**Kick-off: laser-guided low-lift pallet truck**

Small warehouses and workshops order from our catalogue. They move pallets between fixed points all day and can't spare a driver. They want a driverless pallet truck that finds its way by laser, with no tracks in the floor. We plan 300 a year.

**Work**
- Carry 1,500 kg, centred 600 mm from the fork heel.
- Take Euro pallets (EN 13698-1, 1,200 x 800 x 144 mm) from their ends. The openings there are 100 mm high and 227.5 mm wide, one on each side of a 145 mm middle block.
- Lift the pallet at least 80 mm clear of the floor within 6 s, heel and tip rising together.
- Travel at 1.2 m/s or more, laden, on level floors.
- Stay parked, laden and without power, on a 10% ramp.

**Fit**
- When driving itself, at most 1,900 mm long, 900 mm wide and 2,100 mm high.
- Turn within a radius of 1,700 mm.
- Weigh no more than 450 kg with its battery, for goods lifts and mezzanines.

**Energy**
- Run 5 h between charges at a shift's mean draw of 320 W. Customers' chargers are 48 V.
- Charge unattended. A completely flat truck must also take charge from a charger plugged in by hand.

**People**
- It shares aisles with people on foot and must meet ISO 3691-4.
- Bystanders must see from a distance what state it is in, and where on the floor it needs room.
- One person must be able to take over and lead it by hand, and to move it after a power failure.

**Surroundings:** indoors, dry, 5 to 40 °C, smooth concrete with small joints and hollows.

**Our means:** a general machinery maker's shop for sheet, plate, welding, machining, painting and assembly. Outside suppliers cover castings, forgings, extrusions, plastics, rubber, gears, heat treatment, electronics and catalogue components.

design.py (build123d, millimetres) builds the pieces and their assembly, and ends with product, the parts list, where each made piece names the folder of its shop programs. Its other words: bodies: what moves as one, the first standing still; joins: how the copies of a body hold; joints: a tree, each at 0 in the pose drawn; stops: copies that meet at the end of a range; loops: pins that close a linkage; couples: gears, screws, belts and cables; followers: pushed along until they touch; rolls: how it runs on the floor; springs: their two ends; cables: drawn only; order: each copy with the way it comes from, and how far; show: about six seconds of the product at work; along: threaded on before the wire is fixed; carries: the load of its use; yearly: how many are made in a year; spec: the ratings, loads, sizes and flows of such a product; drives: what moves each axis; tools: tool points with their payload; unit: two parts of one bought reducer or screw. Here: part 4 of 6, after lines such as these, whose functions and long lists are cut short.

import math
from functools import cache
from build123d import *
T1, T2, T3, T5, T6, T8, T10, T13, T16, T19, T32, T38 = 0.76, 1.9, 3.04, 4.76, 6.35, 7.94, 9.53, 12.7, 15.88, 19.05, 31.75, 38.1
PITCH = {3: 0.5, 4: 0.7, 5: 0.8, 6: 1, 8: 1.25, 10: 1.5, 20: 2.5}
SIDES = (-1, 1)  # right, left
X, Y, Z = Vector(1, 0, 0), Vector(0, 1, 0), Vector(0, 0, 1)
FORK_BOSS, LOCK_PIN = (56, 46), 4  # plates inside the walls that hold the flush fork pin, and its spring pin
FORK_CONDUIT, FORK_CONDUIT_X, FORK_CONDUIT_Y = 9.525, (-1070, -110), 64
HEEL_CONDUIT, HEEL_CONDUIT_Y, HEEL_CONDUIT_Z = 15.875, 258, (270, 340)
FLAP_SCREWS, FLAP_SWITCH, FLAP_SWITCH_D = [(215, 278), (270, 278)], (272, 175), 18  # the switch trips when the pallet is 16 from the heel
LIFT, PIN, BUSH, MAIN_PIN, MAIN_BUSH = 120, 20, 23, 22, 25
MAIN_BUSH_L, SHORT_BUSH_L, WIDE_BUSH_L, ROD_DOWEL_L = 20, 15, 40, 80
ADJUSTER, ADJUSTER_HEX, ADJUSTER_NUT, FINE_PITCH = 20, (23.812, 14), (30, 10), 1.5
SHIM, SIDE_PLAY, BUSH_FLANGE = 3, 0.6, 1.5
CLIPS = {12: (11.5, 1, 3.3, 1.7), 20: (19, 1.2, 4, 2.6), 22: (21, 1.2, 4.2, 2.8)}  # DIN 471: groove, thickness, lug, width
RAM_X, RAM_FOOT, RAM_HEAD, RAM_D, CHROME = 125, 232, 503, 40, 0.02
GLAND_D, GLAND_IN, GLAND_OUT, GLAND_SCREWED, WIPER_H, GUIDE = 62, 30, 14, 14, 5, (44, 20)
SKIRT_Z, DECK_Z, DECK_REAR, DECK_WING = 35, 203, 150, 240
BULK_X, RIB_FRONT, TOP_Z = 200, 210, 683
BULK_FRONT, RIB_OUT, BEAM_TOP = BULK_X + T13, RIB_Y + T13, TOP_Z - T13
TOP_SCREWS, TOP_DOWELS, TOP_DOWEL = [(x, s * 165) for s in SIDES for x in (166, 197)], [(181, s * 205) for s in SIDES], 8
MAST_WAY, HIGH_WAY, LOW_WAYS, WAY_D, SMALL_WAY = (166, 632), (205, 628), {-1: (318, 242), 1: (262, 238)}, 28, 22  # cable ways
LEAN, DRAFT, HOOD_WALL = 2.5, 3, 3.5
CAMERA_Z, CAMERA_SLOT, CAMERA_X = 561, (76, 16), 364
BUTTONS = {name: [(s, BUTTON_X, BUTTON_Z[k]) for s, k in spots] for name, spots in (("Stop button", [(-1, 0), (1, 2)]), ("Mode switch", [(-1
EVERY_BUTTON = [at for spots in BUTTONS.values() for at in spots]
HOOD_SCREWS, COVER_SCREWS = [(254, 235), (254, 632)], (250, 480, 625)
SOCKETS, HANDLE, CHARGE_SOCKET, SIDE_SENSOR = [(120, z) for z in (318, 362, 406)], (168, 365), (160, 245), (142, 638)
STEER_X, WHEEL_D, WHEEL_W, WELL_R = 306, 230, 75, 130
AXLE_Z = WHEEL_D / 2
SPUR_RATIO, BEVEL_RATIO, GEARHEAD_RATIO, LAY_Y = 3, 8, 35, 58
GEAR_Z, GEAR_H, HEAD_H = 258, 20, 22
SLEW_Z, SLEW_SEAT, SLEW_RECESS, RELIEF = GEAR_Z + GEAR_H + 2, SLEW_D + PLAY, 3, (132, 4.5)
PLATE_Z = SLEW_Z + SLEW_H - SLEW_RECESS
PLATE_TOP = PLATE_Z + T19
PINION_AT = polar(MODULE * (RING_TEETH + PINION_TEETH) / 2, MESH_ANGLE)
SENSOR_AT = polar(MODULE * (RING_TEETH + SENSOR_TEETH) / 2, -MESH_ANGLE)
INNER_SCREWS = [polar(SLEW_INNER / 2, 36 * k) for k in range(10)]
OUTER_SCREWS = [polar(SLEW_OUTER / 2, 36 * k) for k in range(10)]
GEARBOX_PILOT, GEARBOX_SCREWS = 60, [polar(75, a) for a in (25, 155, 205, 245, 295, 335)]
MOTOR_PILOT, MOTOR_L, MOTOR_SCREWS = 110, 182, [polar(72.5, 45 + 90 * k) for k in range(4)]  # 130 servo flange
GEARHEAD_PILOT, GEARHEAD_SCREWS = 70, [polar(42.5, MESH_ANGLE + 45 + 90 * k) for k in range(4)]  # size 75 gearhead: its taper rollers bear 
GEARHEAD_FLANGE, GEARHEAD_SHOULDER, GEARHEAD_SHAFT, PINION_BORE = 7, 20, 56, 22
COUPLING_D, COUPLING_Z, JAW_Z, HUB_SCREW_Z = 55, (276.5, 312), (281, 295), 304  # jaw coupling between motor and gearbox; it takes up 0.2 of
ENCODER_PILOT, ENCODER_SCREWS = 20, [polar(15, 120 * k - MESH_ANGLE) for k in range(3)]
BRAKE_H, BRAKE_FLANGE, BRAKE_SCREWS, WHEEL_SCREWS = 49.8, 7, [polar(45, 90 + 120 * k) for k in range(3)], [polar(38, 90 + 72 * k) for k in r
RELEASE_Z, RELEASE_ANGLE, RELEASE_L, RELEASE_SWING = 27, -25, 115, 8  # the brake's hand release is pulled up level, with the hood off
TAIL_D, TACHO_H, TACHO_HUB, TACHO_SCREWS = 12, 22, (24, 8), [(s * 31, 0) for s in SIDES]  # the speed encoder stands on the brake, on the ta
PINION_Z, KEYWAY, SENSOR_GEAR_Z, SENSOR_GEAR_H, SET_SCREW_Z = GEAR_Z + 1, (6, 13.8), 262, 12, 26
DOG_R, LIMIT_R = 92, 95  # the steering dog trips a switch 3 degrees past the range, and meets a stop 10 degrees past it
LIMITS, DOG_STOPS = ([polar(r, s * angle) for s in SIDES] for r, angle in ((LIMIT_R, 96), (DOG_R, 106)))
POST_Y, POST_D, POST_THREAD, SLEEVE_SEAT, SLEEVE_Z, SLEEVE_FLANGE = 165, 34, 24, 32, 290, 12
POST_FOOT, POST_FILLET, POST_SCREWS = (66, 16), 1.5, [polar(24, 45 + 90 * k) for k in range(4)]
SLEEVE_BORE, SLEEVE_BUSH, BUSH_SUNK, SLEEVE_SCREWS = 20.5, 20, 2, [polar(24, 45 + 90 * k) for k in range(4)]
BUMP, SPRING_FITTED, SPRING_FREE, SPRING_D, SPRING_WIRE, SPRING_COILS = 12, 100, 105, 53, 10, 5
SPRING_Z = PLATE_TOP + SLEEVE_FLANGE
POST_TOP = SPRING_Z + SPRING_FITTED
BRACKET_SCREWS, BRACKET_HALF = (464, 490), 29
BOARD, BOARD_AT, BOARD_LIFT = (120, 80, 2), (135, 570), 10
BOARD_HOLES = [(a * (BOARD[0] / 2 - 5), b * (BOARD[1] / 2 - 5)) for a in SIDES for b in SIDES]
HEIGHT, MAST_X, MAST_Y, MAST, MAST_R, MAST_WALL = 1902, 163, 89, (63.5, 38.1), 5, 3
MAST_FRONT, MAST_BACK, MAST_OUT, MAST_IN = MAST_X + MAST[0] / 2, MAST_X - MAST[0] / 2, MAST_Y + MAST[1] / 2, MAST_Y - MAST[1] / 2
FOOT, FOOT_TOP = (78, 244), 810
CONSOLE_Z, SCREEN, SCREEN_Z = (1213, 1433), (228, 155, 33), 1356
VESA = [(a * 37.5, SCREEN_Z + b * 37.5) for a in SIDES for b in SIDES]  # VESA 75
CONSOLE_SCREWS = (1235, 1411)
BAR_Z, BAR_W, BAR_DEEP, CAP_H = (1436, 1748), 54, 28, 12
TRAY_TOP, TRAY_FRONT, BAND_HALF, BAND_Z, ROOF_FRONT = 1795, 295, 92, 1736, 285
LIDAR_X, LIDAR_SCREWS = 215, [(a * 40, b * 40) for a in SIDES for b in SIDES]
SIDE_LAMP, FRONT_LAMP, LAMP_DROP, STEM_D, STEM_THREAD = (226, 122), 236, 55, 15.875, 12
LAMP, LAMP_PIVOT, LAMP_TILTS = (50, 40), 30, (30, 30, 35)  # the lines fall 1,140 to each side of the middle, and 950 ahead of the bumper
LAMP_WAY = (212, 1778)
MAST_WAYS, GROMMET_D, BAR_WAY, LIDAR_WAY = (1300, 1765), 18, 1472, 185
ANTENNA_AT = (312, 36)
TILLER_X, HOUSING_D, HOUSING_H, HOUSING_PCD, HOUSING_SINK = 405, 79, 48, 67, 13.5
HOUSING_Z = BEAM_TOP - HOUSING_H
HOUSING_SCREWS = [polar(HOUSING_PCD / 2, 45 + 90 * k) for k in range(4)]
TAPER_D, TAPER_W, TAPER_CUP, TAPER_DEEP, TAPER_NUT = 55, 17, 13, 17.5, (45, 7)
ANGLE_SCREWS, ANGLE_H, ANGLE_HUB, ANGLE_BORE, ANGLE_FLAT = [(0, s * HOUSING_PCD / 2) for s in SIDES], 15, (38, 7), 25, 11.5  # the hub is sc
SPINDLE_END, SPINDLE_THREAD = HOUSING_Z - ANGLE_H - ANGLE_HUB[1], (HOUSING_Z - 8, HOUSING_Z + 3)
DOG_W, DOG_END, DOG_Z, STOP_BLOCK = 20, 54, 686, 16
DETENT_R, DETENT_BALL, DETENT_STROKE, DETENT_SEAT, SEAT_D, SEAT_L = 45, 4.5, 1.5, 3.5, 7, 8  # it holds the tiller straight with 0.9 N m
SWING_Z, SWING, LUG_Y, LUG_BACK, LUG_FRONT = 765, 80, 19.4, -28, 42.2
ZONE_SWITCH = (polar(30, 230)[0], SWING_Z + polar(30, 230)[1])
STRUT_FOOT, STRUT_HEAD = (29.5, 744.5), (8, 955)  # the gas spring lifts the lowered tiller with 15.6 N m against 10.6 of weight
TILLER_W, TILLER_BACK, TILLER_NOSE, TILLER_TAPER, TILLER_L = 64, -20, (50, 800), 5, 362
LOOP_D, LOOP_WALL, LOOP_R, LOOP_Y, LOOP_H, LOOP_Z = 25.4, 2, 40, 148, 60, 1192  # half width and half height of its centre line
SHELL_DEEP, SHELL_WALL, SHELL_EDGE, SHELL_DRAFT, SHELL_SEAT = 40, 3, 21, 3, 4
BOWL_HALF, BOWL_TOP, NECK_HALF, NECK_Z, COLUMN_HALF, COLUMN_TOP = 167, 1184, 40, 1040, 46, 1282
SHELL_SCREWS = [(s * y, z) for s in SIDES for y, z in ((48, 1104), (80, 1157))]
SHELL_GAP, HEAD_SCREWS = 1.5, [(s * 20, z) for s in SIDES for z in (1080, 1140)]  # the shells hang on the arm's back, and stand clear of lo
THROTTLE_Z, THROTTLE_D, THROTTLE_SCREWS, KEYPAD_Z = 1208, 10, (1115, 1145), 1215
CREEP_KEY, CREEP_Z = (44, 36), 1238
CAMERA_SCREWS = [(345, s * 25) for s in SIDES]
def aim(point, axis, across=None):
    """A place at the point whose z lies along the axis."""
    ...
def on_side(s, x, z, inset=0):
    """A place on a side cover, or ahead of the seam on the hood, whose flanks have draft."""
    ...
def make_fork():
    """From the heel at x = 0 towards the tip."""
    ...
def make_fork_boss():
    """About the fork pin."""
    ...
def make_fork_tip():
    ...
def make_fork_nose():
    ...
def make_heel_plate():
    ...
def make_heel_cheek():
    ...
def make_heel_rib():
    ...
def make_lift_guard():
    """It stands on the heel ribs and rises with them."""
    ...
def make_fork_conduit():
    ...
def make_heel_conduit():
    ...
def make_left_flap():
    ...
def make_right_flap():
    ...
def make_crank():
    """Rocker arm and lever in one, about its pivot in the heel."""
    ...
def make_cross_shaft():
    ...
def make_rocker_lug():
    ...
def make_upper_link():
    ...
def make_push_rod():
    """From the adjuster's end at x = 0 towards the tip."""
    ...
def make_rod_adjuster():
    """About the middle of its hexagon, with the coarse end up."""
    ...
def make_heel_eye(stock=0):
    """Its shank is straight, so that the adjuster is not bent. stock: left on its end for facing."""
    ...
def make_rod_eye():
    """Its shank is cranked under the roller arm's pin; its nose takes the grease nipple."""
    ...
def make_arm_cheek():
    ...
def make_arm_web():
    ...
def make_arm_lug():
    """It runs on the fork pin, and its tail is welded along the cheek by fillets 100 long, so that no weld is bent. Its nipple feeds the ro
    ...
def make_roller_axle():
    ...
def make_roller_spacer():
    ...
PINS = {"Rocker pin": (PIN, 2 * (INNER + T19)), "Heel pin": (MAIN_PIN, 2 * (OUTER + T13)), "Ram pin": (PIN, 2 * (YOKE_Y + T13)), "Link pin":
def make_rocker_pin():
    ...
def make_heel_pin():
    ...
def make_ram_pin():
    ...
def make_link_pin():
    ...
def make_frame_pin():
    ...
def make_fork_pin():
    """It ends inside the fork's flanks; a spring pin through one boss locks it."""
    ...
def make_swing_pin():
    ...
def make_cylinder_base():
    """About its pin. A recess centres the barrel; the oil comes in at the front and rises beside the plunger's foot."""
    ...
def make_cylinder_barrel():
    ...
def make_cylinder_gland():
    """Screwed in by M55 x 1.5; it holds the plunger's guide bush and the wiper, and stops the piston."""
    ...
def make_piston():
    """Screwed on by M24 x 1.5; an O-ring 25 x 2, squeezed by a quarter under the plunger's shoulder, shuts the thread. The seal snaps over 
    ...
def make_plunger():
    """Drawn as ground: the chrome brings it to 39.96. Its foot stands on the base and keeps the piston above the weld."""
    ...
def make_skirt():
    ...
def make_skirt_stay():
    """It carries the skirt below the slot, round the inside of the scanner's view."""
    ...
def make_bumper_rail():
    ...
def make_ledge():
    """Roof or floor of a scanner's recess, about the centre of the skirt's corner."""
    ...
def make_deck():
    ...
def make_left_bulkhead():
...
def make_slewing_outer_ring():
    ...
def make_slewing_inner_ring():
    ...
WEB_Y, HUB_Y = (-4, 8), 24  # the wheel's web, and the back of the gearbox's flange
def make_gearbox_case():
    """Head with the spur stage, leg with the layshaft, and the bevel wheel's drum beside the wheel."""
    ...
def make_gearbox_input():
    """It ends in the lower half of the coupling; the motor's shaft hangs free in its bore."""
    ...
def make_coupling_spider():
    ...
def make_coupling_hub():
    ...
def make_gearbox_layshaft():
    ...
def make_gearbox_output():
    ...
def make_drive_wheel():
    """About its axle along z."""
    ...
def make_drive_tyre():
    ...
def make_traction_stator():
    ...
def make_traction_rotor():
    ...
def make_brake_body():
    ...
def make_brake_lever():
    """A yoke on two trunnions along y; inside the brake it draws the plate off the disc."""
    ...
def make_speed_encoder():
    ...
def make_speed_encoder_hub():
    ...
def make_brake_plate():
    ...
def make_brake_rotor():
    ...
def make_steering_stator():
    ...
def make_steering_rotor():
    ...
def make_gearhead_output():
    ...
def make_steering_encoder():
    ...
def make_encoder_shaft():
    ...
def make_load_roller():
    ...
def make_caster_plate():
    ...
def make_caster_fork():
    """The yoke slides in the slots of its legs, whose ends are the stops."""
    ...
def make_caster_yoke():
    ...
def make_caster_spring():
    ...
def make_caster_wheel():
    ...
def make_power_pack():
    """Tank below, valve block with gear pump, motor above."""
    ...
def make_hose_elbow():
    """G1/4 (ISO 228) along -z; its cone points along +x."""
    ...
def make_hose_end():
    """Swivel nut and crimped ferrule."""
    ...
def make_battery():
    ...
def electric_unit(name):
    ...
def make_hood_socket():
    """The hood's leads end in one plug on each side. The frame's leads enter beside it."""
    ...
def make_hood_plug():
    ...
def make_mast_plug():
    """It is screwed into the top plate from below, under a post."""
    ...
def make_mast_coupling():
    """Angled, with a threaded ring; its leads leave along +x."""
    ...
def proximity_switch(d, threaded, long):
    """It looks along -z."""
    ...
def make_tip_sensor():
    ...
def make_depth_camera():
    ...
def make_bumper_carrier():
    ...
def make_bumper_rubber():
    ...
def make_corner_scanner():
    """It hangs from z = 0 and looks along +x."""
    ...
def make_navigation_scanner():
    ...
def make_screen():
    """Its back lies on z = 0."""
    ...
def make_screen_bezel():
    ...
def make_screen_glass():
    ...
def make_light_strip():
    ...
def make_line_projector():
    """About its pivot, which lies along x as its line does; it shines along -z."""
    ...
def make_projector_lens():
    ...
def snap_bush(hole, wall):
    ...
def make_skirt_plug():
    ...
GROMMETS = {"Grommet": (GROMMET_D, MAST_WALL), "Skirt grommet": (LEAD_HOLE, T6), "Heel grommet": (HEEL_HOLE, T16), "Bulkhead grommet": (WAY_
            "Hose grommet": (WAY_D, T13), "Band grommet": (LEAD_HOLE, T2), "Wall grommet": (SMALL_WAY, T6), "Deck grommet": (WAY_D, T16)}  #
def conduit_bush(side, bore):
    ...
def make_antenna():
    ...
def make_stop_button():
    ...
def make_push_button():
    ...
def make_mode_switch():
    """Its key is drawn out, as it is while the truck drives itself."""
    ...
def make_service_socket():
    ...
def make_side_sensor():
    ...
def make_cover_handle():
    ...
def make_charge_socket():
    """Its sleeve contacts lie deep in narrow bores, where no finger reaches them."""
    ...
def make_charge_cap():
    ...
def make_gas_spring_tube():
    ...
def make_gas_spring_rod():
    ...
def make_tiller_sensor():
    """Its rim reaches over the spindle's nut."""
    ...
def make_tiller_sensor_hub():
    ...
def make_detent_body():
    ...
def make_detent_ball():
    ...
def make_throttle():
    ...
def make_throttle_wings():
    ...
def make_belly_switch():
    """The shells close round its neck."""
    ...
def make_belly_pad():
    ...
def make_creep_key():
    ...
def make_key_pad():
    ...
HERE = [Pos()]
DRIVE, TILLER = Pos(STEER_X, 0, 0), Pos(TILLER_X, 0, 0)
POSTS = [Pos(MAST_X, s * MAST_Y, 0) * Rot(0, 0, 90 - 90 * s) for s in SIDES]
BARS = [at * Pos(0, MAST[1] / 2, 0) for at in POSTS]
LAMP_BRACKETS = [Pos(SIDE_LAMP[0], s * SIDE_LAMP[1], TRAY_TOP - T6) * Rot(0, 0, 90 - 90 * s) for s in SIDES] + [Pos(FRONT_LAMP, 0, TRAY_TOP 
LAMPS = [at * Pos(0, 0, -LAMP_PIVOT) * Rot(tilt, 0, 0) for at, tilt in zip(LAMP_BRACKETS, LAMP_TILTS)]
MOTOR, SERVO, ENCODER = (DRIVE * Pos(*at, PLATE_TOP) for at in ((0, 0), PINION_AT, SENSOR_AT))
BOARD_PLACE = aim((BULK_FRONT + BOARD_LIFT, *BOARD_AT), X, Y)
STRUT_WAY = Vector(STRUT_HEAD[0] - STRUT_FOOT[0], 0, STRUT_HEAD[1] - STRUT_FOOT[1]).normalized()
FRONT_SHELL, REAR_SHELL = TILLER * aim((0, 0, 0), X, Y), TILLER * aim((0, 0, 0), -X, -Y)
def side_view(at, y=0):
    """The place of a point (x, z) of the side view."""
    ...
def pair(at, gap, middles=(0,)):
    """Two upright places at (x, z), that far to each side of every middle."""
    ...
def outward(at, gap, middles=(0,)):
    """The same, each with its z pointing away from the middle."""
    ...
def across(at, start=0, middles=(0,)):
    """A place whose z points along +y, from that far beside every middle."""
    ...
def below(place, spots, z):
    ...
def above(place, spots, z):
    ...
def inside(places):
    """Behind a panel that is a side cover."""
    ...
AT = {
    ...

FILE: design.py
    "Mast plug": pair((MAST_WAY[0], BEAM_TOP), MAST_Y),
    "Mast coupling": pair((MAST_WAY[0], BEAM_TOP - 6), MAST_Y),
    "Lamp board": [BOARD_PLACE],
    "Board standoff": above(BOARD_PLACE, BOARD_HOLES, -BOARD_LIFT),
    "Board screw": above(BOARD_PLACE, BOARD_HOLES, BOARD[2]),
    # Drive unit
    "Drive plate": [DRIVE * Pos(0, 0, PLATE_Z)],
    "Guide post": (GUIDES := pair((STEER_X, DECK_Z), POST_Y)),
    "Foot screw": [at for guide in GUIDES for at in below(guide, POST_SCREWS, -T16)],
    "Post screw": pair((STEER_X, POST_TOP + T6), POST_Y),
    "Guide sleeve": (SLEEVES := pair((STEER_X, PLATE_TOP), POST_Y)),
    "Sleeve screw": [at for sleeve in SLEEVES for at in below(sleeve, SLEEVE_SCREWS, -T19)],
    "Sleeve bush": [at for s in SIDES for at in (aim((STEER_X, s * POST_Y, SLEEVE_Z + BUSH_SUNK + SLEEVE_BUSH), -Z), Pos(STEER_X, s * POST_Y, POST_TOP - BUMP - SLEEVE_BUSH))],
    "Wheel spring": pair((STEER_X, SPRING_Z), POST_Y),
    "Spring bracket": pair((BULK_FRONT, POST_TOP), POST_Y),
    "Bracket screw": [aim((BULK_FRONT + T6, s * POST_Y, z), X) for s in SIDES for z in BRACKET_SCREWS],
    "Slewing outer ring": [DRIVE * Pos(0, 0, SLEW_Z)],
    "Slewing inner ring": [DRIVE * Pos(0, 0, SLEW_Z)],
    "Outer ring screw": below(DRIVE, OUTER_SCREWS, SLEW_Z + 5.4),
    "Inner ring screw": below(DRIVE, INNER_SCREWS, GEAR_Z + 7),
    "Slewing gear": [DRIVE * Pos(0, 0, GEAR_Z)],
    "Steering dog": [DRIVE * Pos(DOG_R, 0, GEAR_Z + 2)],
    "Steering stop": below(DRIVE, DOG_STOPS, PLATE_TOP - 2),
    "Limit switch": above(DRIVE, LIMITS, PLATE_Z - 2),
    "Limit switch nut": above(DRIVE, LIMITS, PLATE_TOP),
    "Gearbox case": [DRIVE], "Gearbox input": [DRIVE],
    "Gearbox layshaft": [DRIVE * Pos(0, LAY_Y, 0)],
    "Gearbox output": [DRIVE * Pos(0, 0, AXLE_Z)],
    "Gearbox screw": below(DRIVE, GEARBOX_SCREWS, GEAR_Z - HEAD_H),
    "Drive wheel": (WHEEL := [aim((STEER_X, 0, AXLE_Z), Y, -X)]), "Drive tyre": WHEEL,
    "Wheel screw": [aim((STEER_X + x, WEB_Y[0], AXLE_Z + z), -Y) for x, z in WHEEL_SCREWS],
    "Traction stator": [MOTOR], "Traction rotor": [MOTOR],
    "Coupling spider": [DRIVE], "Coupling hub": [DRIVE],
    "Hub screw": [DRIVE * aim((25.5, 0, HUB_SCREW_Z), X)],
    "Motor screw": above(MOTOR, MOTOR_SCREWS, 12),
    "Brake body": (BRAKE := [MOTOR * Pos(0, 0, MOTOR_L)]), "Brake plate": BRAKE, "Brake rotor": BRAKE,
    "Brake screw": above(MOTOR, BRAKE_SCREWS, MOTOR_L + BRAKE_H),

    "Brake lever": [MOTOR * Pos(0, 0, MOTOR_L + RELEASE_Z) * Rot(0, 0, RELEASE_ANGLE) * Rot(0, RELEASE_SWING, 0)],
    "Speed encoder": (TACHO := [MOTOR * Pos(0, 0, MOTOR_L + BRAKE_H)]), "Speed encoder hub": TACHO,
    "Speed encoder screw": above(TACHO[0], TACHO_SCREWS, 2),
    "Speed set screw": [TACHO[0] * aim((TAIL_D / 2 + 5, 0, TACHO_H + TACHO_HUB[1] / 2), X)],
    "Steering stator": [SERVO], "Steering rotor": [SERVO], "Gearhead output": [SERVO],
    "Gearhead screw": above(SERVO, GEARHEAD_SCREWS, GEARHEAD_FLANGE),
    "Steering pinion": above(DRIVE, [PINION_AT], PINION_Z),
    "Pinion washer": below(DRIVE, [PINION_AT], PINION_Z),
    "Pinion screw": below(DRIVE, [PINION_AT], PINION_Z - 3),
    "Steering encoder": [ENCODER], "Encoder shaft": [ENCODER],
    "Encoder screw": below(ENCODER, ENCODER_SCREWS, -T19),
    "Sensor gear": above(DRIVE, [SENSOR_AT], SENSOR_GEAR_Z),
    "Set screw": [DRIVE * Pos(*SENSOR_AT, SENSOR_GEAR_Z) * aim((12.5, 0, SET_SCREW_Z), X)],
    # Covers
    "Hood": HERE, "Right cover": HERE, "Left cover": HERE,
    "Hood screw": [on_side(s, *at) for s in SIDES for at in HOOD_SCREWS],
    "Cover screw": [on_side(s, BULK_X + T13 / 2, z) for s in SIDES for z in COVER_SCREWS],
    **{name: [on_side(*at) for at in spots] for name, spots in BUTTONS.items()},
    "Button nut": [on_side(*at) * aim((0, 0, -HOOD_WALL), -Z, X) for at in EVERY_BUTTON],
    "Service socket": (SERVICE := [on_side(-1, *at) for at in SOCKETS]), "Socket nut": inside(SERVICE),
    "Side sensor": (EYES := [on_side(s, *SIDE_SENSOR) for s in SIDES]), "Sensor nut": inside(EYES),
    "Cover handle": [on_side(-1, *HANDLE)],
    "Charge socket": (INLET := [on_side(1, *CHARGE_SOCKET)]), "Charge cap": INLET,
    # Mast
    "Top plate": [Pos(0, 0, TOP_Z)],
    "Top screw": above(Pos(), TOP_SCREWS, TOP_Z),
    "Mast post": [at * Pos(0, 0, TOP_Z) for at in POSTS],
    "Grommet": [at * aim((0, -MAST[1] / 2, z), -Y) for at in POSTS for z in MAST_WAYS],
    "Foot wall": [Pos(MAST_X, 0, TOP_Z) * Rot(0, 0, turn) for turn in (0, 180)],
    "Foot cap": [Pos(MAST_X, 0, FOOT_TOP)],
    "Screen plate": [Pos(MAST_FRONT, 0, 0)],
    "Screen": (FACE := [aim((MAST_FRONT + T3, 0, SCREEN_Z), X, Y)]), "Screen glass": FACE, "Screen bezel": FACE,
    "Screen screw": [aim((MAST_FRONT, *at), -X) for at in VESA],
    "Screen cover": [Pos(MAST_BACK, 0, 0)],
    "Console screw": [aim((MAST_BACK - T2, s * MAST_Y, z), -X) for s in SIDES for z in CONSOLE_SCREWS],
    "Head plate": [Pos(0, 0, TRAY_TOP)],
    "Head band": [Pos(0, 0, BAND_Z)],
    "Roof": [Pos(0, 0, HEIGHT)],
    "Navigation scanner": [Pos(LIDAR_X, 0, TRAY_TOP)],
    "Navigation screw": below(Pos(LIDAR_X, 0, 0), LIDAR_SCREWS, TRAY_TOP - T6),
    "Lamp stem": [Pos(FRONT_LAMP, 0, TRAY_TOP - T6)],
    "Lamp bracket": LAMP_BRACKETS,
    "Lamp screw": [at * aim((0, 0, -T2), -Z) for at in LAMP_BRACKETS],
    "Line projector": LAMPS, "Projector lens": LAMPS,
    "Aiming screw": [at * aim((s * (LAMP[0] / 2 + T2), 0, 0), X * s) for at in LAMPS for s in SIDES],
    "Band grommet": outward(LAMP_WAY, BAND_HALF),
    "Light diffuser": (MIDDLES := [at * Pos(0, 0, sum(BAR_Z) / 2) for at in BARS]), "Light strip": MIDDLES,
    "Light cap": (CAPS := [at * end for at in BARS for end in (Pos(0, 0, BAR_Z[0] + CAP_H), Pos(0, 0, BAR_Z[1] - CAP_H) * Rot(0, 180, 0))]),
    "Cap screw": [at * aim((0, BAR_DEEP, -CAP_H / 2), Y) for at in CAPS],
    "Antenna": pair((ANTENNA_AT[0], TOP_Z), ANTENNA_AT[1]),
    "Camera bracket": HERE,
    "Depth camera": [aim((CAMERA_X, 0, CAMERA_Z), X, Y)],
    "Camera screw": below(Pos(), CAMERA_SCREWS, BEAM_TOP - T3) + [aim((CAMERA_X - T3, y, CAMERA_Z), -X) for _, y in CAMERA_SCREWS],
    # Tiller
    "Tiller housing": [TILLER * Pos(0, 0, HOUSING_Z)],
    "Housing screw": above(TILLER, HOUSING_SCREWS, TOP_Z),
    "Tiller bearing inner": (SEATS := [TILLER * aim((0, 0, HOUSING_Z + TAPER_DEEP), -Z), TILLER * Pos(0, 0, BEAM_TOP - TAPER_DEEP)]), "Tiller bearing outer": SEATS,
    "Tiller spindle": [TILLER],
    "Spindle nut": below(TILLER, [(0, 0)], HOUSING_Z + TAPER_DEEP - TAPER_W),
    "Tiller sensor": [TILLER * Pos(0, 0, HOUSING_Z)],
    "Tiller sensor hub": [TILLER * Pos(0, 0, HOUSING_Z)],
    "Tiller sensor screw": below(TILLER, ANGLE_SCREWS, HOUSING_Z - ANGLE_H),
    "Tiller set screw": [TILLER * aim((ANGLE_FLAT + 8, 0, SPINDLE_END + ANGLE_HUB[1] / 2), X)],
    "Tiller dog": [TILLER * Pos(0, 0, DOG_Z)],
    "Tiller stop": pair((TILLER_X + (DOG_W + STOP_BLOCK) / 2, TOP_Z), DETENT_R),
    "Detent seat": above(TILLER, [(-DETENT_R, 0)], TOP_Z - SEAT_L),
    "Detent body": below(TILLER, [(-DETENT_R, 0)], TOP_Z + 0.5),
    "Detent ball": below(TILLER, [(-DETENT_R, 0)], TOP_Z + DETENT_STROKE - (DETENT_BALL - math.sqrt(DETENT_BALL ** 2 - DETENT_SEAT ** 2)) / 2),
    "Tiller lug": pair((TILLER_X, 0), LUG_Y + T8 / 2),
    "Swing bush": outward((TILLER_X, SWING_Z), LUG_Y + T8),
    "Strut dowel": across((TILLER_X + STRUT_FOOT[0], STRUT_FOOT[1]), -27.5),
    "Strut pin": across((TILLER_X + STRUT_HEAD[0], STRUT_HEAD[1]), -32.5),
    "Strut spacer": outward((TILLER_X + STRUT_FOOT[0], STRUT_FOOT[1]), 5.4),
    "Strut sleeve": outward((TILLER_X + STRUT_HEAD[0], STRUT_HEAD[1]), 5.4),
    "Gas spring rod": [TILLER * side_view(STRUT_FOOT) * aim((0, 0, 0), STRUT_WAY, Y.cross(STRUT_WAY))],
    "Gas spring tube": [TILLER * side_view(STRUT_HEAD) * aim((0, 0, 0), STRUT_WAY, Y.cross(STRUT_WAY))],
    "Tiller arm": [TILLER],
    "Arm screw": [TILLER * at for at in ARM_FRONT],
    "Tiller back": [TILLER * Pos(TILLER_BACK, 0, 0)],
    "Grip loop": [TILLER * Pos(0, 0, LOOP_Z)],
    "Tiller switch": [TILLER * side_view(ZONE_SWITCH, LUG_Y + T8 + 0.8) * aim((0, 0, 0), -Y, X)],  # 0.2 to 1.5 from the tongue, as the arm floats
    "Tiller switch nut": [TILLER * side_view(ZONE_SWITCH, LUG_Y) * aim((0, 0, 0), -Y, X)],
    "Throttle": [TILLER],
    "Throttle wings": [TILLER * Pos(0, 0, THROTTLE_Z)],
    "Throttle screw": [TILLER * aim((TILLER_BACK - 4, 0, z), -X) for z in THROTTLE_SCREWS],
    "Front shell": [FRONT_SHELL],
    "Rear shell": [REAR_SHELL],
    "Shell screw": above(REAR_SHELL, SHELL_SCREWS, SHELL_SEAT),
    "Head screw": above(REAR_SHELL, HEAD_SCREWS, SHELL_SEAT - TILLER_BACK),
    "Belly switch": (BELLY := [TILLER * Pos(0, 0, COLUMN_TOP)]), "Belly pad": BELLY,
    "Creep key": above(FRONT_SHELL, [(0, CREEP_Z)], SHELL_DEEP),
    "Key pad": above(REAR_SHELL, [(0, KEYPAD_Z)], SHELL_DEEP),
}

# Thread lock goes on screws in metal, grease nipples, gland, piston, detent, the spindle's nut and the nuts of switches; screws that pass ABS or acrylic have a dry nylon patch. Neither is drawn
SCREWS = {
    "Flap screw": ("ISO7380", 4, 10), "Power pack screw": ("ISO4762", 10, 25), "Bumper screw": ("ISO4762", 5, 20), "Scanner screw": ("ISO7380", 4, 10),
    "Caster screw": ("ISO4762", 8, 20), "Insulator screw": ("ISO7380", 5, 12), "Strip screw": ("ISO7380", 5, 12), "Battery screw": ("ISO4762", 6, 10),
    "Unit screw": ("ISO4762", 4, 12), "Board screw": ("ISO4762", 3, 6), "Post screw": ("ISO4762", 10, 25), "Bracket screw": ("ISO4762", 8, 16),
    "Outer ring screw": ("ISO4762", 5, 30), "Inner ring screw": ("ISO4762", 5, 30), "Gearbox screw": ("ISO4762", 8, 40), "Wheel screw": ("ISO4762", 10, 25),
    "Motor screw": ("ISO4762", 8, 25), "Brake screw": ("ISO4762", 5, 60), "Gearhead screw": ("ISO4762", 6, 20), "Pinion screw": ("ISO4762", 8, 20),
    "Encoder screw": ("ISO4762", 3, 25), "Set screw": ("ISO4026", 4, 8), "Hood screw": ("ISO7380", 5, 12), "Cover screw": ("ISO7380", 5, 12),
    "Top screw": ("ISO4762", 10, 25), "Screen screw": ("ISO7380", 4, 10), "Console screw": ("ISO7380", 3, 6), "Navigation screw": ("ISO7380", 5, 12),
    "Cap screw": ("ISO7380", 3, 35), "Camera screw": ("ISO7380", 4, 8), "Housing screw": ("ISO10642", 6, 25), "Tiller sensor screw": ("ISO4762", 4, 20),
    "Sleeve screw": ("ISO4762", 6, 30), "Hub screw": ("ISO4026", 5, 12), "Bridge screw": ("ISO7380", 4, 10), "Socket screw": ("ISO4762", 4, 12), "Lamp screw": ("ISO7380", 6, 8), "Aiming screw": ("ISO7380", 5, 8),
    "Foot screw": ("ISO4762", 10, 30), "Keeper screw": ("ISO4762", 6, 16), "Speed encoder screw": ("ISO4762", 4, 8), "Speed set screw": ("ISO4026", 4, 6), "Tiller set screw": ("ISO4026", 4, 8), "Head screw": ("ISO7380", 4, 10),
    "Arm screw": ("ISO7380", 4, 6), "Throttle screw": ("ISO7380", 4, 8), "Shell screw": ("TAPPING", 3.9, 16)}

if __name__ == "__main__":
    assembly = Compound(children=[
        *[at * make_deck() for at in AT["Deck"]],  # Deck
        *[at * make_rocker_pin() for at in AT["Rocker pin"]],  # Rocker pin
        *[at * make_heel_pin() for at in AT["Heel pin"]],  # Heel pin
        *[at * make_ram_pin() for at in AT["Ram pin"]],  # Ram pin
        *[at * make_link_pin() for at in AT["Link pin"]],  # Link pin
        *[at * make_frame_pin() for at in AT["Frame pin"]],  # Frame pin
        *[at * make_fork_pin() for at in AT["Fork pin"]],  # Fork pin
        *[at * ring(2.4, LOCK_PIN, 50) for at in AT["Fork lock pin"]],  # Fork lock pin
        *[at * make_swing_pin() for at in AT["Swing pin"]],  # Swing pin
        *[at * circlip(20) for at in AT["Rocker pin circlip"]],  # Rocker pin circlip
        *[at * circlip(22) for at in AT["Heel pin circlip"]],  # Heel pin circlip
        *[at * circlip(20) for at in AT["Ram pin circlip"]],  # Ram pin circlip
        *[at * circlip(20) for at in AT["Link pin circlip"]],  # Link pin circlip
        *[at * circlip(20) for at in AT["Frame pin circlip"]],  # Frame pin circlip
        *[at * circlip(12) for at in AT["Swing pin circlip"]],  # Swing pin circlip
        *[at * make_heel_plate() for at in AT["Heel plate"]],  # Heel plate
        *[at * make_fork() for at in AT["Fork"]],  # Fork
        *[at * make_fork_boss() for at in AT["Fork boss"]],  # Fork boss
        *[at * make_fork_tip() for at in AT["Fork tip"]],  # Fork tip
        *[at * make_fork_nose() for at in AT["Fork nose"]],  # Fork nose
        *[at * make_heel_cheek() for at in AT["Heel cheek"]],  # Heel cheek
        *[at * make_heel_rib() for at in AT["Heel rib"]],  # Heel rib
        *[at * make_lift_guard() for at in AT["Lift guard"]],  # Lift guard
        *[at * make_fork_conduit() for at in AT["Fork conduit"]],  # Fork conduit
        *[at * make_heel_conduit() for at in AT["Heel conduit"]],  # Heel conduit
        *[at * conduit_bush(FORK_CONDUIT, 5) for at in AT["Fork conduit bush"]],  # Fork conduit bush
        *[at * conduit_bush(HEEL_CONDUIT, 11.5) for at in AT["Heel conduit bush"]],  # Heel conduit bush
        *[at * snap_bush(*GROMMETS["Heel grommet"]) for at in AT["Heel grommet"]],  # Heel grommet
        *[at * make_right_flap() for at in AT["Right flap"]],  # Right flap
        *[at * make_left_flap() for at in AT["Left flap"]],  # Left flap
        *[at * screw(*SCREWS["Flap screw"]) for at in AT["Flap screw"]],  # Flap screw
        *[at * proximity_switch(FLAP_SWITCH_D, 28, 32) for at in AT["Pallet switch"]],  # Pallet switch
        *[at * nut(FLAP_SWITCH_D, 24, 4) for at in AT["Pallet switch nut"]],  # Pallet switch nut
        *[at * make_tip_sensor() for at in AT["Tip sensor"]],  # Tip sensor
        *[at * nut(18, 24, 4) for at in AT["Tip sensor nut"]],  # Tip sensor nut
        *[at * make_crank() for at in AT["Crank"]],  # Crank
        *[at * make_cross_shaft() for at in AT["Cross shaft"]],  # Cross shaft
        *[at * flanged_bush(MAIN_PIN, MAIN_BUSH, MAIN_BUSH_L, 32) for at in AT["Crank bush"]],  # Crank bush
        *[at * ring(MAIN_PIN + 0.1, 32, SHIM) for at in AT["Heel shim"]],  # Heel shim
        *[at * ring(PIN + 0.1, 28, SHIM) for at in AT["Rocker shim"]],  # Rocker shim
        *[at * ring(PIN + 0.1, 28, SHIM) for at in AT["Link shim"]],  # Link shim
        *[at * ring(PIN + 0.1, 28, SHIM) for at in AT["Eye shim"]],  # Eye shim
        *[at * make_grease_nipple_nipple() for at in AT["Crank nipple"]],  # Crank nipple
        *[at * dowel(PIN, ROD_DOWEL_L) for at in AT["Crank dowel"]],  # Crank dowel
        *[at * make_upper_link() for at in AT["Upper link"]],  # Upper link
        *[at * flanged_bush(PIN, BUSH, 11.5, 30) for at in AT["Link bush"]],  # Link bush
        *[at * make_push_rod() for at in AT["Push rod"]],  # Push rod
        *[at * make_rod_eye() for at in AT["Rod eye"]],  # Rod eye
        *[at * make_heel_eye() for at in AT["Heel eye"]],  # Heel eye
        *[at * make_rod_adjuster() for at in AT["Rod adjuster"]],  # Rod adjuster
        *[at * nut(ADJUSTER, *ADJUSTER_NUT) for at in AT["Eye nut"]],  # Eye nut
        *[at * nut(ADJUSTER, *ADJUSTER_NUT) for at in AT["Rod nut"]],  # Rod nut
        *[at * wrapped_bush(PIN, BUSH, WIDE_BUSH_L) for at in AT["Eye bush"]],  # Eye bush
        *[at * make_grease_nipple_nipple() for at in AT["Eye nipple"]],  # Eye nipple
        *[at * make_arm_cheek() for at in AT["Arm cheek"]],  # Arm cheek
        *[at * make_arm_web() for at in AT["Arm web"]],  # Arm web
        *[at * make_arm_lug() for at in AT["Arm lug"]],  # Arm lug
        *[at * flanged_bush(MAIN_PIN, MAIN_BUSH, MAIN_BUSH_L, 32) for at in AT["Arm bush"]],  # Arm bush
        *[at * flanged_bush(MAIN_PIN, MAIN_BUSH, SHORT_BUSH_L, 32) for at in AT["Arm inner bush"]],  # Arm inner bush
        *[at * make_grease_nipple_nipple() for at in AT["Arm nipple"]],  # Arm nipple
        *[at * dowel(PIN, ROD_DOWEL_L) for at in AT["Arm dowel"]],  # Arm dowel
        *[at * make_roller_axle() for at in AT["Roller axle"]],  # Roller axle
        *[at * ring(3, 5, 32) for at in AT["Axle pin"]],  # Axle pin
        *[at * make_roller_spacer() for at in AT["Roller spacer"]],  # Roller spacer
        *[at * make_load_roller() for at in AT["Load roller"]],  # Load roller
        *[at * ring(20, 28.6, 14) for at in AT["Roller bearing inner"]],  # Roller bearing inner
        *[at * ring(29.1, 47, 14) for at in AT["Roller bearing outer"]],  # Roller bearing outer
        *[at * make_cylinder_base() for at in AT["Cylinder base"]],  # Cylinder base
        *[at * make_cylinder_barrel() for at in AT["Cylinder barrel"]],  # Cylinder barrel
        *[at * make_cylinder_gland() for at in AT["Cylinder gland"]],  # Cylinder gland
        *[at * make_plunger() for at in AT["Plunger"]],  # Plunger
        *[at * make_piston() for at in AT["Piston"]],  # Piston
        *[at * make_piston_seal() for at in AT["Piston seal"]],  # Piston seal
        *[at * make_o_ring() for at in AT["Piston O-ring"]],  # Piston O-ring
        *[at * make_wiper() for at in AT["Wiper"]],  # Wiper
        *[at * wrapped_bush(RAM_D, *GUIDE) for at in AT["Gland bush"]],  # Gland bush
        *[at * flanged_bush(PIN, BUSH, 11.5, 30) for at in AT["Base bush"]],  # Base bush
        *[at * wrapped_bush(PIN, BUSH, 30) for at in AT["Plunger bush"]],  # Plunger bush
        *[at * make_hose_elbow() for at in AT["Hose elbow"]],  # Hose elbow
        *[at * make_hose_end() for at in AT["Hose end"]],  # Hose end
        *[at * snap_bush(*GROMMETS["Hose grommet"]) for at in AT["Hose grommet"]],  # Hose grommet
        *[at * proximity_switch(12, 30, 34) for at in AT["Lift switch"]],  # Lift switch
        *[at * nut(12, 18, 6) for at in AT["Lift switch nut"]],  # Lift switch nut
        *[at * make_power_pack() for at in AT["Power pack"]],  # Power pack
        *[at * screw(*SCREWS["Power pack screw"]) for at in AT["Power pack screw"]],  # Power pack screw
        *[at * make_skirt() for at in AT["Skirt"]],  # Skirt
        *[at * make_skirt_stay() for at in AT["Skirt stay"]],  # Skirt stay
        *[at * make_bumper_rail() for at in AT["Bumper rail"]],  # Bumper rail
        *[at * make_bumper_carrier() for at in AT["Bumper carrier"]],  # Bumper carrier
        *[at * make_bumper_rubber() for at in AT["Bumper rubber"]],  # Bumper rubber
        *[at * screw(*SCREWS["Bumper screw"]) for at in AT["Bumper screw"]],  # Bumper screw
        *[at * snap_bush(*GROMMETS["Skirt grommet"]) for at in AT["Skirt grommet"]],  # Skirt grommet
        *[at * make_skirt_plug() for at in AT["Skirt plug"]],  # Skirt plug
        *[at * make_ledge() for at in AT["Ledge"]],  # Ledge
        *[at * make_corner_scanner() for at in AT["Corner scanner"]],  # Corner scanner
        *[at * screw(*SCREWS["Scanner screw"]) for at in AT["Scanner screw"]],  # Scanner screw
        *[at * make_caster_plate() for at in AT["Caster plate"]],  # Caster plate
        *[at * make_caster_fork() for at in AT["Caster fork"]],  # Caster fork
        *[at * make_caster_yoke() for at in AT["Caster yoke"]],  # Caster yoke
        *[at * make_caster_spring() for at in AT["Caster spring"]],  # Caster spring
        *[at * make_caster_wheel() for at in AT["Caster wheel"]],  # Caster wheel
        *[at * screw(*SCREWS["Caster screw"]) for at in AT["Caster screw"]],  # Caster screw
        *[at * make_rocker_lug() for at in AT["Rocker lug"]],  # Rocker lug
        *[at * wrapped_bush(PIN, BUSH, WIDE_BUSH_L) for at in AT["Lug bush"]],  # Lug bush
        *[at * make_right_bulkhead() for at in AT["Right bulkhead"]],  # Right bulkhead
        *[at * make_left_bulkhead() for at in AT["Left bulkhead"]],  # Left bulkhead
        *[at * make_frame_rib() for at in AT["Frame rib"]],  # Frame rib
        *[at * make_top_beam() for at in AT["Top beam"]],  # Top beam
        *[at * dowel(TOP_DOWEL, 24) for at in AT["Top dowel"]],  # Top dowel
        *[at * make_rear_wall() for at in AT["Rear wall"]],  # Rear wall
        *[at * make_battery_tray() for at in AT["Battery tray"]],  # Battery tray
        *[at * make_hood_tab() for at in AT["Hood tab"]],  # Hood tab
        *[at * snap_bush(*GROMMETS["Bulkhead grommet"]) for at in AT["Bulkhead grommet"]],  # Bulkhead grommet
        *[at * snap_bush(*GROMMETS["Mast way grommet"]) for at in AT["Mast way grommet"]],  # Mast way grommet
        *[at * snap_bush(*GROMMETS["Wall grommet"]) for at in AT["Wall grommet"]],  # Wall grommet
        *[at * snap_bush(*GROMMETS["Deck grommet"]) for at in AT["Deck grommet"]],  # Deck grommet
        *[at * make_insulator() for at in AT["Insulator"]],  # Insulator
        *[at * screw(*SCREWS["Insulator screw"]) for at in AT["Insulator screw"]],  # Insulator screw
        *[at * ring(5.2, 7, 6) for at in AT["Insulator sleeve"]],  # Insulator sleeve
        *[at * make_charging_strip() for at in AT["Charging strip"]],  # Charging strip
        *[at * screw(*SCREWS["Strip screw"]) for at in AT["Strip screw"]],  # Strip screw
        *[at * make_battery() for at in AT["Battery"]],  # Battery
        *[at * screw(*SCREWS["Battery screw"]) for at in AT["Battery screw"]],  # Battery screw
        *[at * ring(6.4, 18, 1.6) for at in AT["Keeper washer"]],  # Keeper washer
        *[at * screw(*SCREWS["Keeper screw"]) for at in AT["Keeper screw"]],  # Keeper screw
        *[at * electric_unit("Traction driver") for at in AT["Traction driver"]],  # Traction driver
        *[at * electric_unit("Main contactor") for at in AT["Main contactor"]],  # Main contactor
        *[at * electric_unit("Precharge relay") for at in AT["Precharge relay"]],  # Precharge relay
        *[at * electric_unit("Main fuse") for at in AT["Main fuse"]],  # Main fuse
        *[at * electric_unit("Charge relay") for at in AT["Charge relay"]],  # Charge relay
        *[at * electric_unit("Navigation controller") for at in AT["Navigation controller"]],  # Navigation controller
        *[at * electric_unit("Horn") for at in AT["Horn"]],  # Horn
        *[at * electric_unit("Steering driver") for at in AT["Steering driver"]],  # Steering driver
        *[at * electric_unit("Converter") for at in AT["Converter"]],  # Converter
        *[at * electric_unit("Safety relay") for at in AT["Safety relay"]],  # Safety relay
        *[at * electric_unit("Branch fuses") for at in AT["Branch fuses"]],  # Branch fuses
        *[at * screw(*SCREWS["Unit screw"]) for at in AT["Unit screw"]],  # Unit screw
        *[at * make_cable_bridge() for at in AT["Cable bridge"]],  # Cable bridge
        *[at * screw(*SCREWS["Bridge screw"]) for at in AT["Bridge screw"]],  # Bridge screw
        *[at * make_hood_socket() for at in AT["Hood socket"]],  # Hood socket
        *[at * screw(*SCREWS["Socket screw"]) for at in AT["Socket screw"]],  # Socket screw
        *[at * make_hood_plug() for at in AT["Hood plug"]],  # Hood plug
        *[at * make_mast_plug() for at in AT["Mast plug"]],  # Mast plug
        *[at * make_mast_coupling() for at in AT["Mast coupling"]],  # Mast coupling
        *[at * make_lamp_board() for at in AT["Lamp board"]],  # Lamp board
        *[at * make_standoff() for at in AT["Board standoff"]],  # Board standoff
        *[at * screw(*SCREWS["Board screw"]) for at in AT["Board screw"]],  # Board screw
        *[at * make_drive_plate() for at in AT["Drive plate"]],  # Drive plate
        *[at * make_guide_post() for at in AT["Guide post"]],  # Guide post
        *[at * screw(*SCREWS["Foot screw"]) for at in AT["Foot screw"]],  # Foot screw
        *[at * screw(*SCREWS["Post screw"]) for at in AT["Post screw"]],  # Post screw
        *[at * make_guide_sleeve() for at in AT["Guide sleeve"]],  # Guide sleeve
        *[at * screw(*SCREWS["Sleeve screw"]) for at in AT["Sleeve screw"]],  # Sleeve screw
        *[at * wrapped_bush(PIN, BUSH, SLEEVE_BUSH) for at in AT["Sleeve bush"]],  # Sleeve bush
        *[at * make_wheel_spring() for at in AT["Wheel spring"]],  # Wheel spring
        *[at * make_spring_bracket() for at in AT["Spring bracket"]],  # Spring bracket
        *[at * screw(*SCREWS["Bracket screw"]) for at in AT["Bracket screw"]],  # Bracket screw
        *[at * make_slewing_outer_ring() for at in AT["Slewing outer ring"]],  # Slewing outer ring
        *[at * make_slewing_inner_ring() for at in AT["Slewing inner ring"]],  # Slewing inner ring
        *[at * screw(*SCREWS["Outer ring screw"]) for at in AT["Outer ring screw"]],  # Outer ring screw
        *[at * screw(*SCREWS["Inner ring screw"]) for at in AT["Inner ring screw"]],  # Inner ring screw
        *[at * make_slewing_gear() for at in AT["Slewing gear"]],  # Slewing gear
        *[at * dowel(10, 35) for at in AT["Steering dog"]],  # Steering dog
        *[at * dowel(10, 35) for at in AT["Steering stop"]],  # Steering stop
        *[at * proximity_switch(12, 36, 44) for at in AT["Limit switch"]],  # Limit switch
        *[at * nut(12, 18, 6) for at in AT["Limit switch nut"]],  # Limit switch nut
        *[at * make_gearbox_case() for at in AT["Gearbox case"]],  # Gearbox case
        *[at * make_gearbox_input() for at in AT["Gearbox input"]],  # Gearbox input
        *[at * make_gearbox_layshaft() for at in AT["Gearbox layshaft"]],  # Gearbox layshaft
        *[at * make_gearbox_output() for at in AT["Gearbox output"]],  # Gearbox output
        *[at * screw(*SCREWS["Gearbox screw"]) for at in AT["Gearbox screw"]],  # Gearbox screw
        *[at * make_drive_wheel() for at in AT["Drive wheel"]],  # Drive wheel
        *[at * make_drive_tyre() for at in AT["Drive tyre"]],  # Drive tyre
        *[at * screw(*SCREWS["Wheel screw"]) for at in AT["Wheel screw"]],  # Wheel screw
        *[at * make_traction_stator() for at in AT["Traction stator"]],  # Traction stator
        *[at * make_traction_rotor() for at in AT["Traction rotor"]],  # Traction rotor
        *[at * make_coupling_spider() for at in AT["Coupling spider"]],  # Coupling spider
        *[at * make_coupling_hub() for at in AT["Coupling hub"]],  # Coupling hub
        *[at * screw(*SCREWS["Hub screw"]) for at in AT["Hub screw"]],  # Hub screw
        *[at * screw(*SCREWS["Motor screw"]) for at in AT["Motor screw"]],  # Motor screw
        *[at * make_brake_body() for at in AT["Brake body"]],  # Brake body
        *[at * make_brake_plate() for at in AT["Brake plate"]],  # Brake plate
        *[at * make_brake_rotor() for at in AT["Brake rotor"]],  # Brake rotor
        *[at * screw(*SCREWS["Brake screw"]) for at in AT["Brake screw"]],  # Brake screw
        *[at * make_brake_lever() for at in AT["Brake lever"]],  # Brake lever
        *[at * make_speed_encoder() for at in AT["Speed encoder"]],  # Speed encoder
        *[at * make_speed_encoder_hub() for at in AT["Speed encoder hub"]],  # Speed encoder hub
        *[at * screw(*SCREWS["Speed encoder screw"]) for at in AT["Speed encoder screw"]],  # Speed encoder screw
        *[at * screw(*SCREWS["Speed set screw"]) for at in AT["Speed set screw"]],  # Speed set screw
        *[at * make_steering_stator() for at in AT["Steering stator"]],  # Steering stator
        *[at * make_steering_rotor() for at in AT["Steering rotor"]],  # Steering rotor
        *[at * make_gearhead_output() for at in AT["Gearhead output"]],  # Gearhead output
        *[at * screw(*SCREWS["Gearhead screw"]) for at in AT["Gearhead screw"]],  # Gearhead screw
        *[at * make_steering_pinion() for at in AT["Steering pinion"]],  # Steering pinion
        *[at * ring(9, 30, 3) for at in AT["Pinion washer"]],  # Pinion washer
        *[at * screw(*SCREWS["Pinion screw"]) for at in AT["Pinion screw"]],  # Pinion screw
        *[at * make_steering_encoder() for at in AT["Steering encoder"]],  # Steering encoder
        *[at * make_encoder_shaft() for at in AT["Encoder shaft"]],  # Encoder shaft
        *[at * screw(*SCREWS["Encoder screw"]) for at in AT["Encoder screw"]],  # Encoder screw
        *[at * make_sensor_gear() for at in AT["Sensor gear"]],  # Sensor gear
        *[at * screw(*SCREWS["Set screw"]) for at in AT["Set screw"]],  # Set screw
        *[at * make_hood() for at in AT["Hood"]],  # Hood
        *[at * make_right_cover() for at in AT["Right cover"]],  # Right cover
        *[at * make_left_cover() for at in AT["Left cover"]],  # Left cover
        *[at * screw(*SCREWS["Hood screw"]) for at in AT["Hood screw"]],  # Hood screw
        *[at * screw(*SCREWS["Cover screw"]) for at in AT["Cover screw"]],  # Cover screw
        *[at * make_stop_button() for at in AT["Stop button"]],  # Stop button
        *[at * make_mode_switch() for at in AT["Mode switch"]],  # Mode switch
        *[at * make_push_button() for at in AT["Release button"]],  # Release button
        *[at * make_push_button() for at in AT["Power button"]],  # Power button
        *[at * make_push_button() for at in AT["Start button"]],  # Start button
        *[at * nut(22, 27, 6) for at in AT["Button nut"]],  # Button nut
        *[at * make_service_socket() for at in AT["Service socket"]],  # Service socket
        *[at * nut(16, 19, 4) for at in AT["Socket nut"]],  # Socket nut
        *[at * make_side_sensor() for at in AT["Side sensor"]],  # Side sensor
        *[at * nut(30, 36, 5) for at in AT["Sensor nut"]],  # Sensor nut
        *[at * make_cover_handle() for at in AT["Cover handle"]],  # Cover handle
        *[at * make_charge_socket() for at in AT["Charge socket"]],  # Charge socket
        *[at * make_charge_cap() for at in AT["Charge cap"]],  # Charge cap
        *[at * make_top_plate() for at in AT["Top plate"]],  # Top plate
        *[at * screw(*SCREWS["Top screw"]) for at in AT["Top screw"]],  # Top screw
        *[at * make_mast_post() for at in AT["Mast post"]],  # Mast post
        *[at * snap_bush(*GROMMETS["Grommet"]) for at in AT["Grommet"]],  # Grommet
        *[at * make_foot_wall() for at in AT["Foot wall"]],  # Foot wall
        *[at * make_foot_cap() for at in AT["Foot cap"]],  # Foot cap
        *[at * make_screen_plate() for at in AT["Screen plate"]],  # Screen plate
        *[at * make_screen() for at in AT["Screen"]],  # Screen
        *[at * make_screen_glass() for at in AT["Screen glass"]],  # Screen glass
        *[at * make_screen_bezel() for at in AT["Screen bezel"]],  # Screen bezel
        *[at * screw(*SCREWS["Screen screw"]) for at in AT["Screen screw"]],  # Screen screw

        *[at * make_screen_cover() for at in AT["Screen cover"]],  # Screen cover
        *[at * screw(*SCREWS["Console screw"]) for at in AT["Console screw"]],  # Console screw
        *[at * make_head_plate() for at in AT["Head plate"]],  # Head plate
        *[at * make_head_band() for at in AT["Head band"]],  # Head band
        *[at * make_roof() for at in AT["Roof"]],  # Roof
        *[at * make_navigation_scanner() for at in AT["Navigation scanner"]],  # Navigation scanner
        *[at * screw(*SCREWS["Navigation screw"]) for at in AT["Navigation screw"]],  # Navigation screw
        *[at * make_lamp_stem() for at in AT["Lamp stem"]],  # Lamp stem
        *[at * make_lamp_bracket() for at in AT["Lamp bracket"]],  # Lamp bracket
        *[at * screw(*SCREWS["Lamp screw"]) for at in AT["Lamp screw"]],  # Lamp screw
        *[at * make_line_projector() for at in AT["Line projector"]],  # Line projector
        *[at * make_projector_lens() for at in AT["Projector lens"]],  # Projector lens
        *[at * screw(*SCREWS["Aiming screw"]) for at in AT["Aiming screw"]],  # Aiming screw
        *[at * snap_bush(*GROMMETS["Band grommet"]) for at in AT["Band grommet"]],  # Band grommet
        *[at * make_light_diffuser() for at in AT["Light diffuser"]],  # Light diffuser
        *[at * make_light_strip() for at in AT["Light strip"]],  # Light strip
        *[at * make_light_cap() for at in AT["Light cap"]],  # Light cap
        *[at * screw(*SCREWS["Cap screw"]) for at in AT["Cap screw"]],  # Cap screw
        *[at * make_antenna() for at in AT["Antenna"]],  # Antenna
        *[at * make_camera_bracket() for at in AT["Camera bracket"]],  # Camera bracket
        *[at * make_depth_camera() for at in AT["Depth camera"]],  # Depth camera
        *[at * screw(*SCREWS["Camera screw"]) for at in AT["Camera screw"]],  # Camera screw
        *[at * make_tiller_housing() for at in AT["Tiller housing"]],  # Tiller housing
        *[at * screw(*SCREWS["Housing screw"]) for at in AT["Housing screw"]],  # Housing screw
        *[at * make_taper_cone() for at in AT["Tiller bearing inner"]],  # Tiller bearing inner
        *[at * make_taper_cup() for at in AT["Tiller bearing outer"]],  # Tiller bearing outer
        *[at * make_tiller_spindle() for at in AT["Tiller spindle"]],  # Tiller spindle
        *[at * make_spindle_nut() for at in AT["Spindle nut"]],  # Spindle nut
        *[at * make_tiller_sensor() for at in AT["Tiller sensor"]],  # Tiller sensor
        *[at * make_tiller_sensor_hub() for at in AT["Tiller sensor hub"]],  # Tiller sensor hub
        *[at * screw(*SCREWS["Tiller sensor screw"]) for at in AT["Tiller sensor screw"]],  # Tiller sensor screw
        *[at * screw(*SCREWS["Tiller set screw"]) for at in AT["Tiller set screw"]],  # Tiller set screw
        *[at * make_tiller_dog() for at in AT["Tiller dog"]],  # Tiller dog
        *[at * make_tiller_stop() for at in AT["Tiller stop"]],  # Tiller stop
        *[at * ring(DETENT_SEAT, SEAT_D, SEAT_L) for at in AT["Detent seat"]],  # Detent seat
        *[at * make_detent_body() for at in AT["Detent body"]],  # Detent body
        *[at * make_detent_ball() for at in AT["Detent ball"]],  # Detent ball
        *[at * make_tiller_lug() for at in AT["Tiller lug"]],  # Tiller lug
        *[at * flanged_bush(12, 14, 9, 20) for at in AT["Swing bush"]],  # Swing bush
        *[at * dowel(8, 55) for at in AT["Strut dowel"]],  # Strut dowel
        *[at * dowel(8, 65) for at in AT["Strut pin"]],  # Strut pin
        *[at * ring(8.2, 14, 13) for at in AT["Strut spacer"]],  # Strut spacer
        *[at * ring(8.2, 14, 23) for at in AT["Strut sleeve"]],  # Strut sleeve
        *[at * make_gas_spring_rod() for at in AT["Gas spring rod"]],  # Gas spring rod
        *[at * make_gas_spring_tube() for at in AT["Gas spring tube"]],  # Gas spring tube
        *[at * make_tiller_arm() for at in AT["Tiller arm"]],  # Tiller arm
        *[at * screw(*SCREWS["Arm screw"]) for at in AT["Arm screw"]],  # Arm screw
        *[at * make_tiller_back() for at in AT["Tiller back"]],  # Tiller back
        *[at * make_grip_loop() for at in AT["Grip loop"]],  # Grip loop
        *[at * proximity_switch(8, 22, 25) for at in AT["Tiller switch"]],  # Tiller switch
        *[at * nut(8, 13, 4) for at in AT["Tiller switch nut"]],  # Tiller switch nut
        *[at * make_throttle() for at in AT["Throttle"]],  # Throttle
        *[at * make_throttle_wings() for at in AT["Throttle wings"]],  # Throttle wings
        *[at * screw(*SCREWS["Throttle screw"]) for at in AT["Throttle screw"]],  # Throttle screw
        *[at * make_front_shell() for at in AT["Front shell"]],  # Front shell
        *[at * make_rear_shell() for at in AT["Rear shell"]],  # Rear shell
        *[at * screw(*SCREWS["Shell screw"]) for at in AT["Shell screw"]],  # Shell screw
        *[at * screw(*SCREWS["Head screw"]) for at in AT["Head screw"]],  # Head screw
        *[at * make_belly_switch() for at in AT["Belly switch"]],  # Belly switch
        *[at * make_belly_pad() for at in AT["Belly pad"]],  # Belly pad
        *[at * make_creep_key() for at in AT["Creep key"]],  # Creep key
        *[at * make_key_pad() for at in AT["Key pad"]],  # Key pad
    ])


# ---------------------------------------------------------------- The product

S235, S355, C45, GEAR_STEEL = "mild steel S235", "structural steel S355", "steel C45", "alloy steel 42CrMo4"
BLACK, ZINC, BARE = "#161617 paint", "zinc steel", "blackened steel"
FORK_FRAME = ("Heel plate", "Fork", "Fork boss", "Fork tip", "Fork nose", "Heel cheek", "Heel rib", "Lift guard")
DRIVE_FRAME = ("Deck", "Skirt", "Skirt stay", "Bumper rail", "Ledge", "Rocker lug", "Frame rib", "Right bulkhead", "Left bulkhead", "Top beam", "Rear wall", "Battery tray", "Hood tab")
MAST_FRAME = ("Top plate", "Mast post", "Foot wall", "Foot cap", "Screen plate", "Head plate", "Head band", "Roof", "Lamp stem", "Tiller stop")
CONDUITS = ("Fork conduit", "Heel conduit")
MADE = {
    **dict.fromkeys((*FORK_FRAME, "Crank", "Cross shaft", "Upper link", "Push rod", "Rod eye", "Heel eye", "Arm cheek", "Arm web", "Arm lug", "Cylinder base", "Cylinder barrel", "Spring bracket"), (S355, BLACK)),
    **dict.fromkeys(("Tiller spindle", "Tiller dog", "Tiller lug", "Tiller arm", "Tiller back"), (S355, BLACK)),
    **dict.fromkeys((*DRIVE_FRAME, *MAST_FRAME, "Right cover", "Left cover", "Screen cover", "Camera bracket", "Lamp bracket", "Cable bridge", *CONDUITS), (S235, BLACK)),
    **dict.fromkeys((*PINS, "Fork pin", "Roller axle", "Guide post", "Rod adjuster"), (GEAR_STEEL, BARE)),
    **dict.fromkeys(("Slewing gear", "Steering pinion", "Sensor gear"), (GEAR_STEEL, BARE)),
    **dict.fromkeys(("Roller spacer", "Guide sleeve", "Tiller housing", "Drive plate"), (S235, BARE)),
    **dict.fromkeys(("Right flap", "Left flap"), ("stainless spring steel 301", "white paint")),
    **dict.fromkeys(("Front shell", "Rear shell"), ("ABS", "#1b1c20 plastic")),
    "Plunger": (C45, "chrome"), "Cylinder gland": ("cast iron", BARE), "Piston": ("cast iron", "cast iron"), "Wheel spring": ("spring steel", BARE), "Grip loop": (S235, "#8b8d90 paint"),
    "Hood": ("ABS", "#c4301c plastic"), "Insulator": ("acetal (POM)", "black plastic"), "Charging strip": ("copper", "nickel"),
    "Light diffuser": ("acrylic", "#a8f0d4 plastic"), "Light cap": ("acrylic", "black plastic"), "Lamp board": ("FR4", "green plastic")}


def thread(d, start, end, male=False, pitch=None):
    return {"male": male, "d": d, "pitch": pitch or PITCH[d], "from": list(start), "to": list(end)}


def tapped(d, spots, z0, z1):
    return [thread(d, (*at, z0), (*at, z1)) for at in spots]


def unit(name, material, finish, grams, *threads, **words):
    return {"bought": name, "material": material, "finish": finish, "grams": grams, **({"threads": list(threads)} if threads else {}), **words}


def panel_nut(d, pitch, high, grams):
    return unit(f"panel nut M{d} x {pitch}", "PA6", "black plastic", grams, thread(d, (0, 0, 0), (0, 0, high), pitch=pitch))


def neck(d, pitch):
    return thread(d, (0, 0, 0), (0, 0, -14), True, pitch)


def proximity(d, threaded, reach, grams, kind="PNP"):
    return unit(f"inductive proximity switch M{d} x 1, {threaded} long, range {reach} mm, 24 V, {kind}", "brass", "nickel", grams, thread(d, (0, 0, 0), (0, 0, threaded), True, 1))


def hard_dowel(d, length):
    return unit(f"hardened dowel pin {d} m6 x {length}, steel, ISO 8734", "hardened steel, 60 HRC", "ground steel", round(d * d * length / 162))


def clip_piece(d):
    groove, thick = CLIPS[d][:2]
    return unit(f"shaft circlip DIN 471 {d} x {thick}, groove {groove} x {thick + 0.1:.1f}", "spring steel", "blackened spring steel", round(d * d * thick / 370, 1), flexible=True)


LINED, GREASED = "mild steel strip with sintered bronze and PTFE lining", "mild steel strip with sintered bronze and acetal lining"
ALLOY, DARK = "aluminium", "black plastic"
FLANGED_20 = unit("flanged composite bush 20 x 23 x 11.5, flange 30", LINED, "tin-plated steel", 12)
FLANGED_22 = unit("flanged composite bush 22 x 25 x 20, flange 32, with grease pockets and hole", GREASED, "tin-plated steel", 20)
SLEWING = "bolted crossed roller bearing 80 x 165 x 22, static 50.9 kN"
GEARBOX = "wheel gearbox 24:1, spur and bevel stage in oil, 320 N m, 1200 kg"
TRACTION = "brushless servo motor 48 V 1500 W, 3000 rpm, 4.77 N m, 130 flange, with magnetic encoder and second shaft end"
STEERING = "brushless servo motor 48 V 400 W, 3000 rpm, 1.27 N m, with encoder and planetary gearbox 35:1, size 75, shaft 22 in taper roller bearings, 4 kN radial"
HOLDING = "spring-applied brake 12 N m, 24 V, bore 19, 103 x 49.8, flange, with hand release"
TYRE = "drive wheel 230 x 75, polyurethane on cast iron, 1200 kg"
CASTER = "sprung swivel caster, plate 104 x 104, 100 x 40 polyurethane, 400 kg, travel 18, with a compression spring 44 x 5, 4 coils, free length 72, 27 N/mm"
INLET_UNIT = "snap-in charging socket 48 V 30 A for an opening 30 x 40, finger-safe sleeve contacts, pilot contact and tethered cap"
ABSOLUTE, ANGLE = "two-channel multi-turn absolute safety encoder 38 mm, PL d, 24 V, CAN and a safe output", "hollow-shaft angle sensor 25 mm with steel hub, 24 V, CAN"
TACHOMETER, TAPER = "hollow-shaft safety encoder 12 mm, sine and cosine, PL d, 24 V", "taper roller bearing 32006, 30 x 55 x 17"
REVERSER = "belly reversing switch for a tiller head, stroke 5, 24 V, 2 NC and 1 NO"
EDGE, PANEL_PC = "safety edge 42 x 30 on its carrier, bent to order, 2 NC", "touch screen 10 inch, 24 V 10 W, VESA 75"
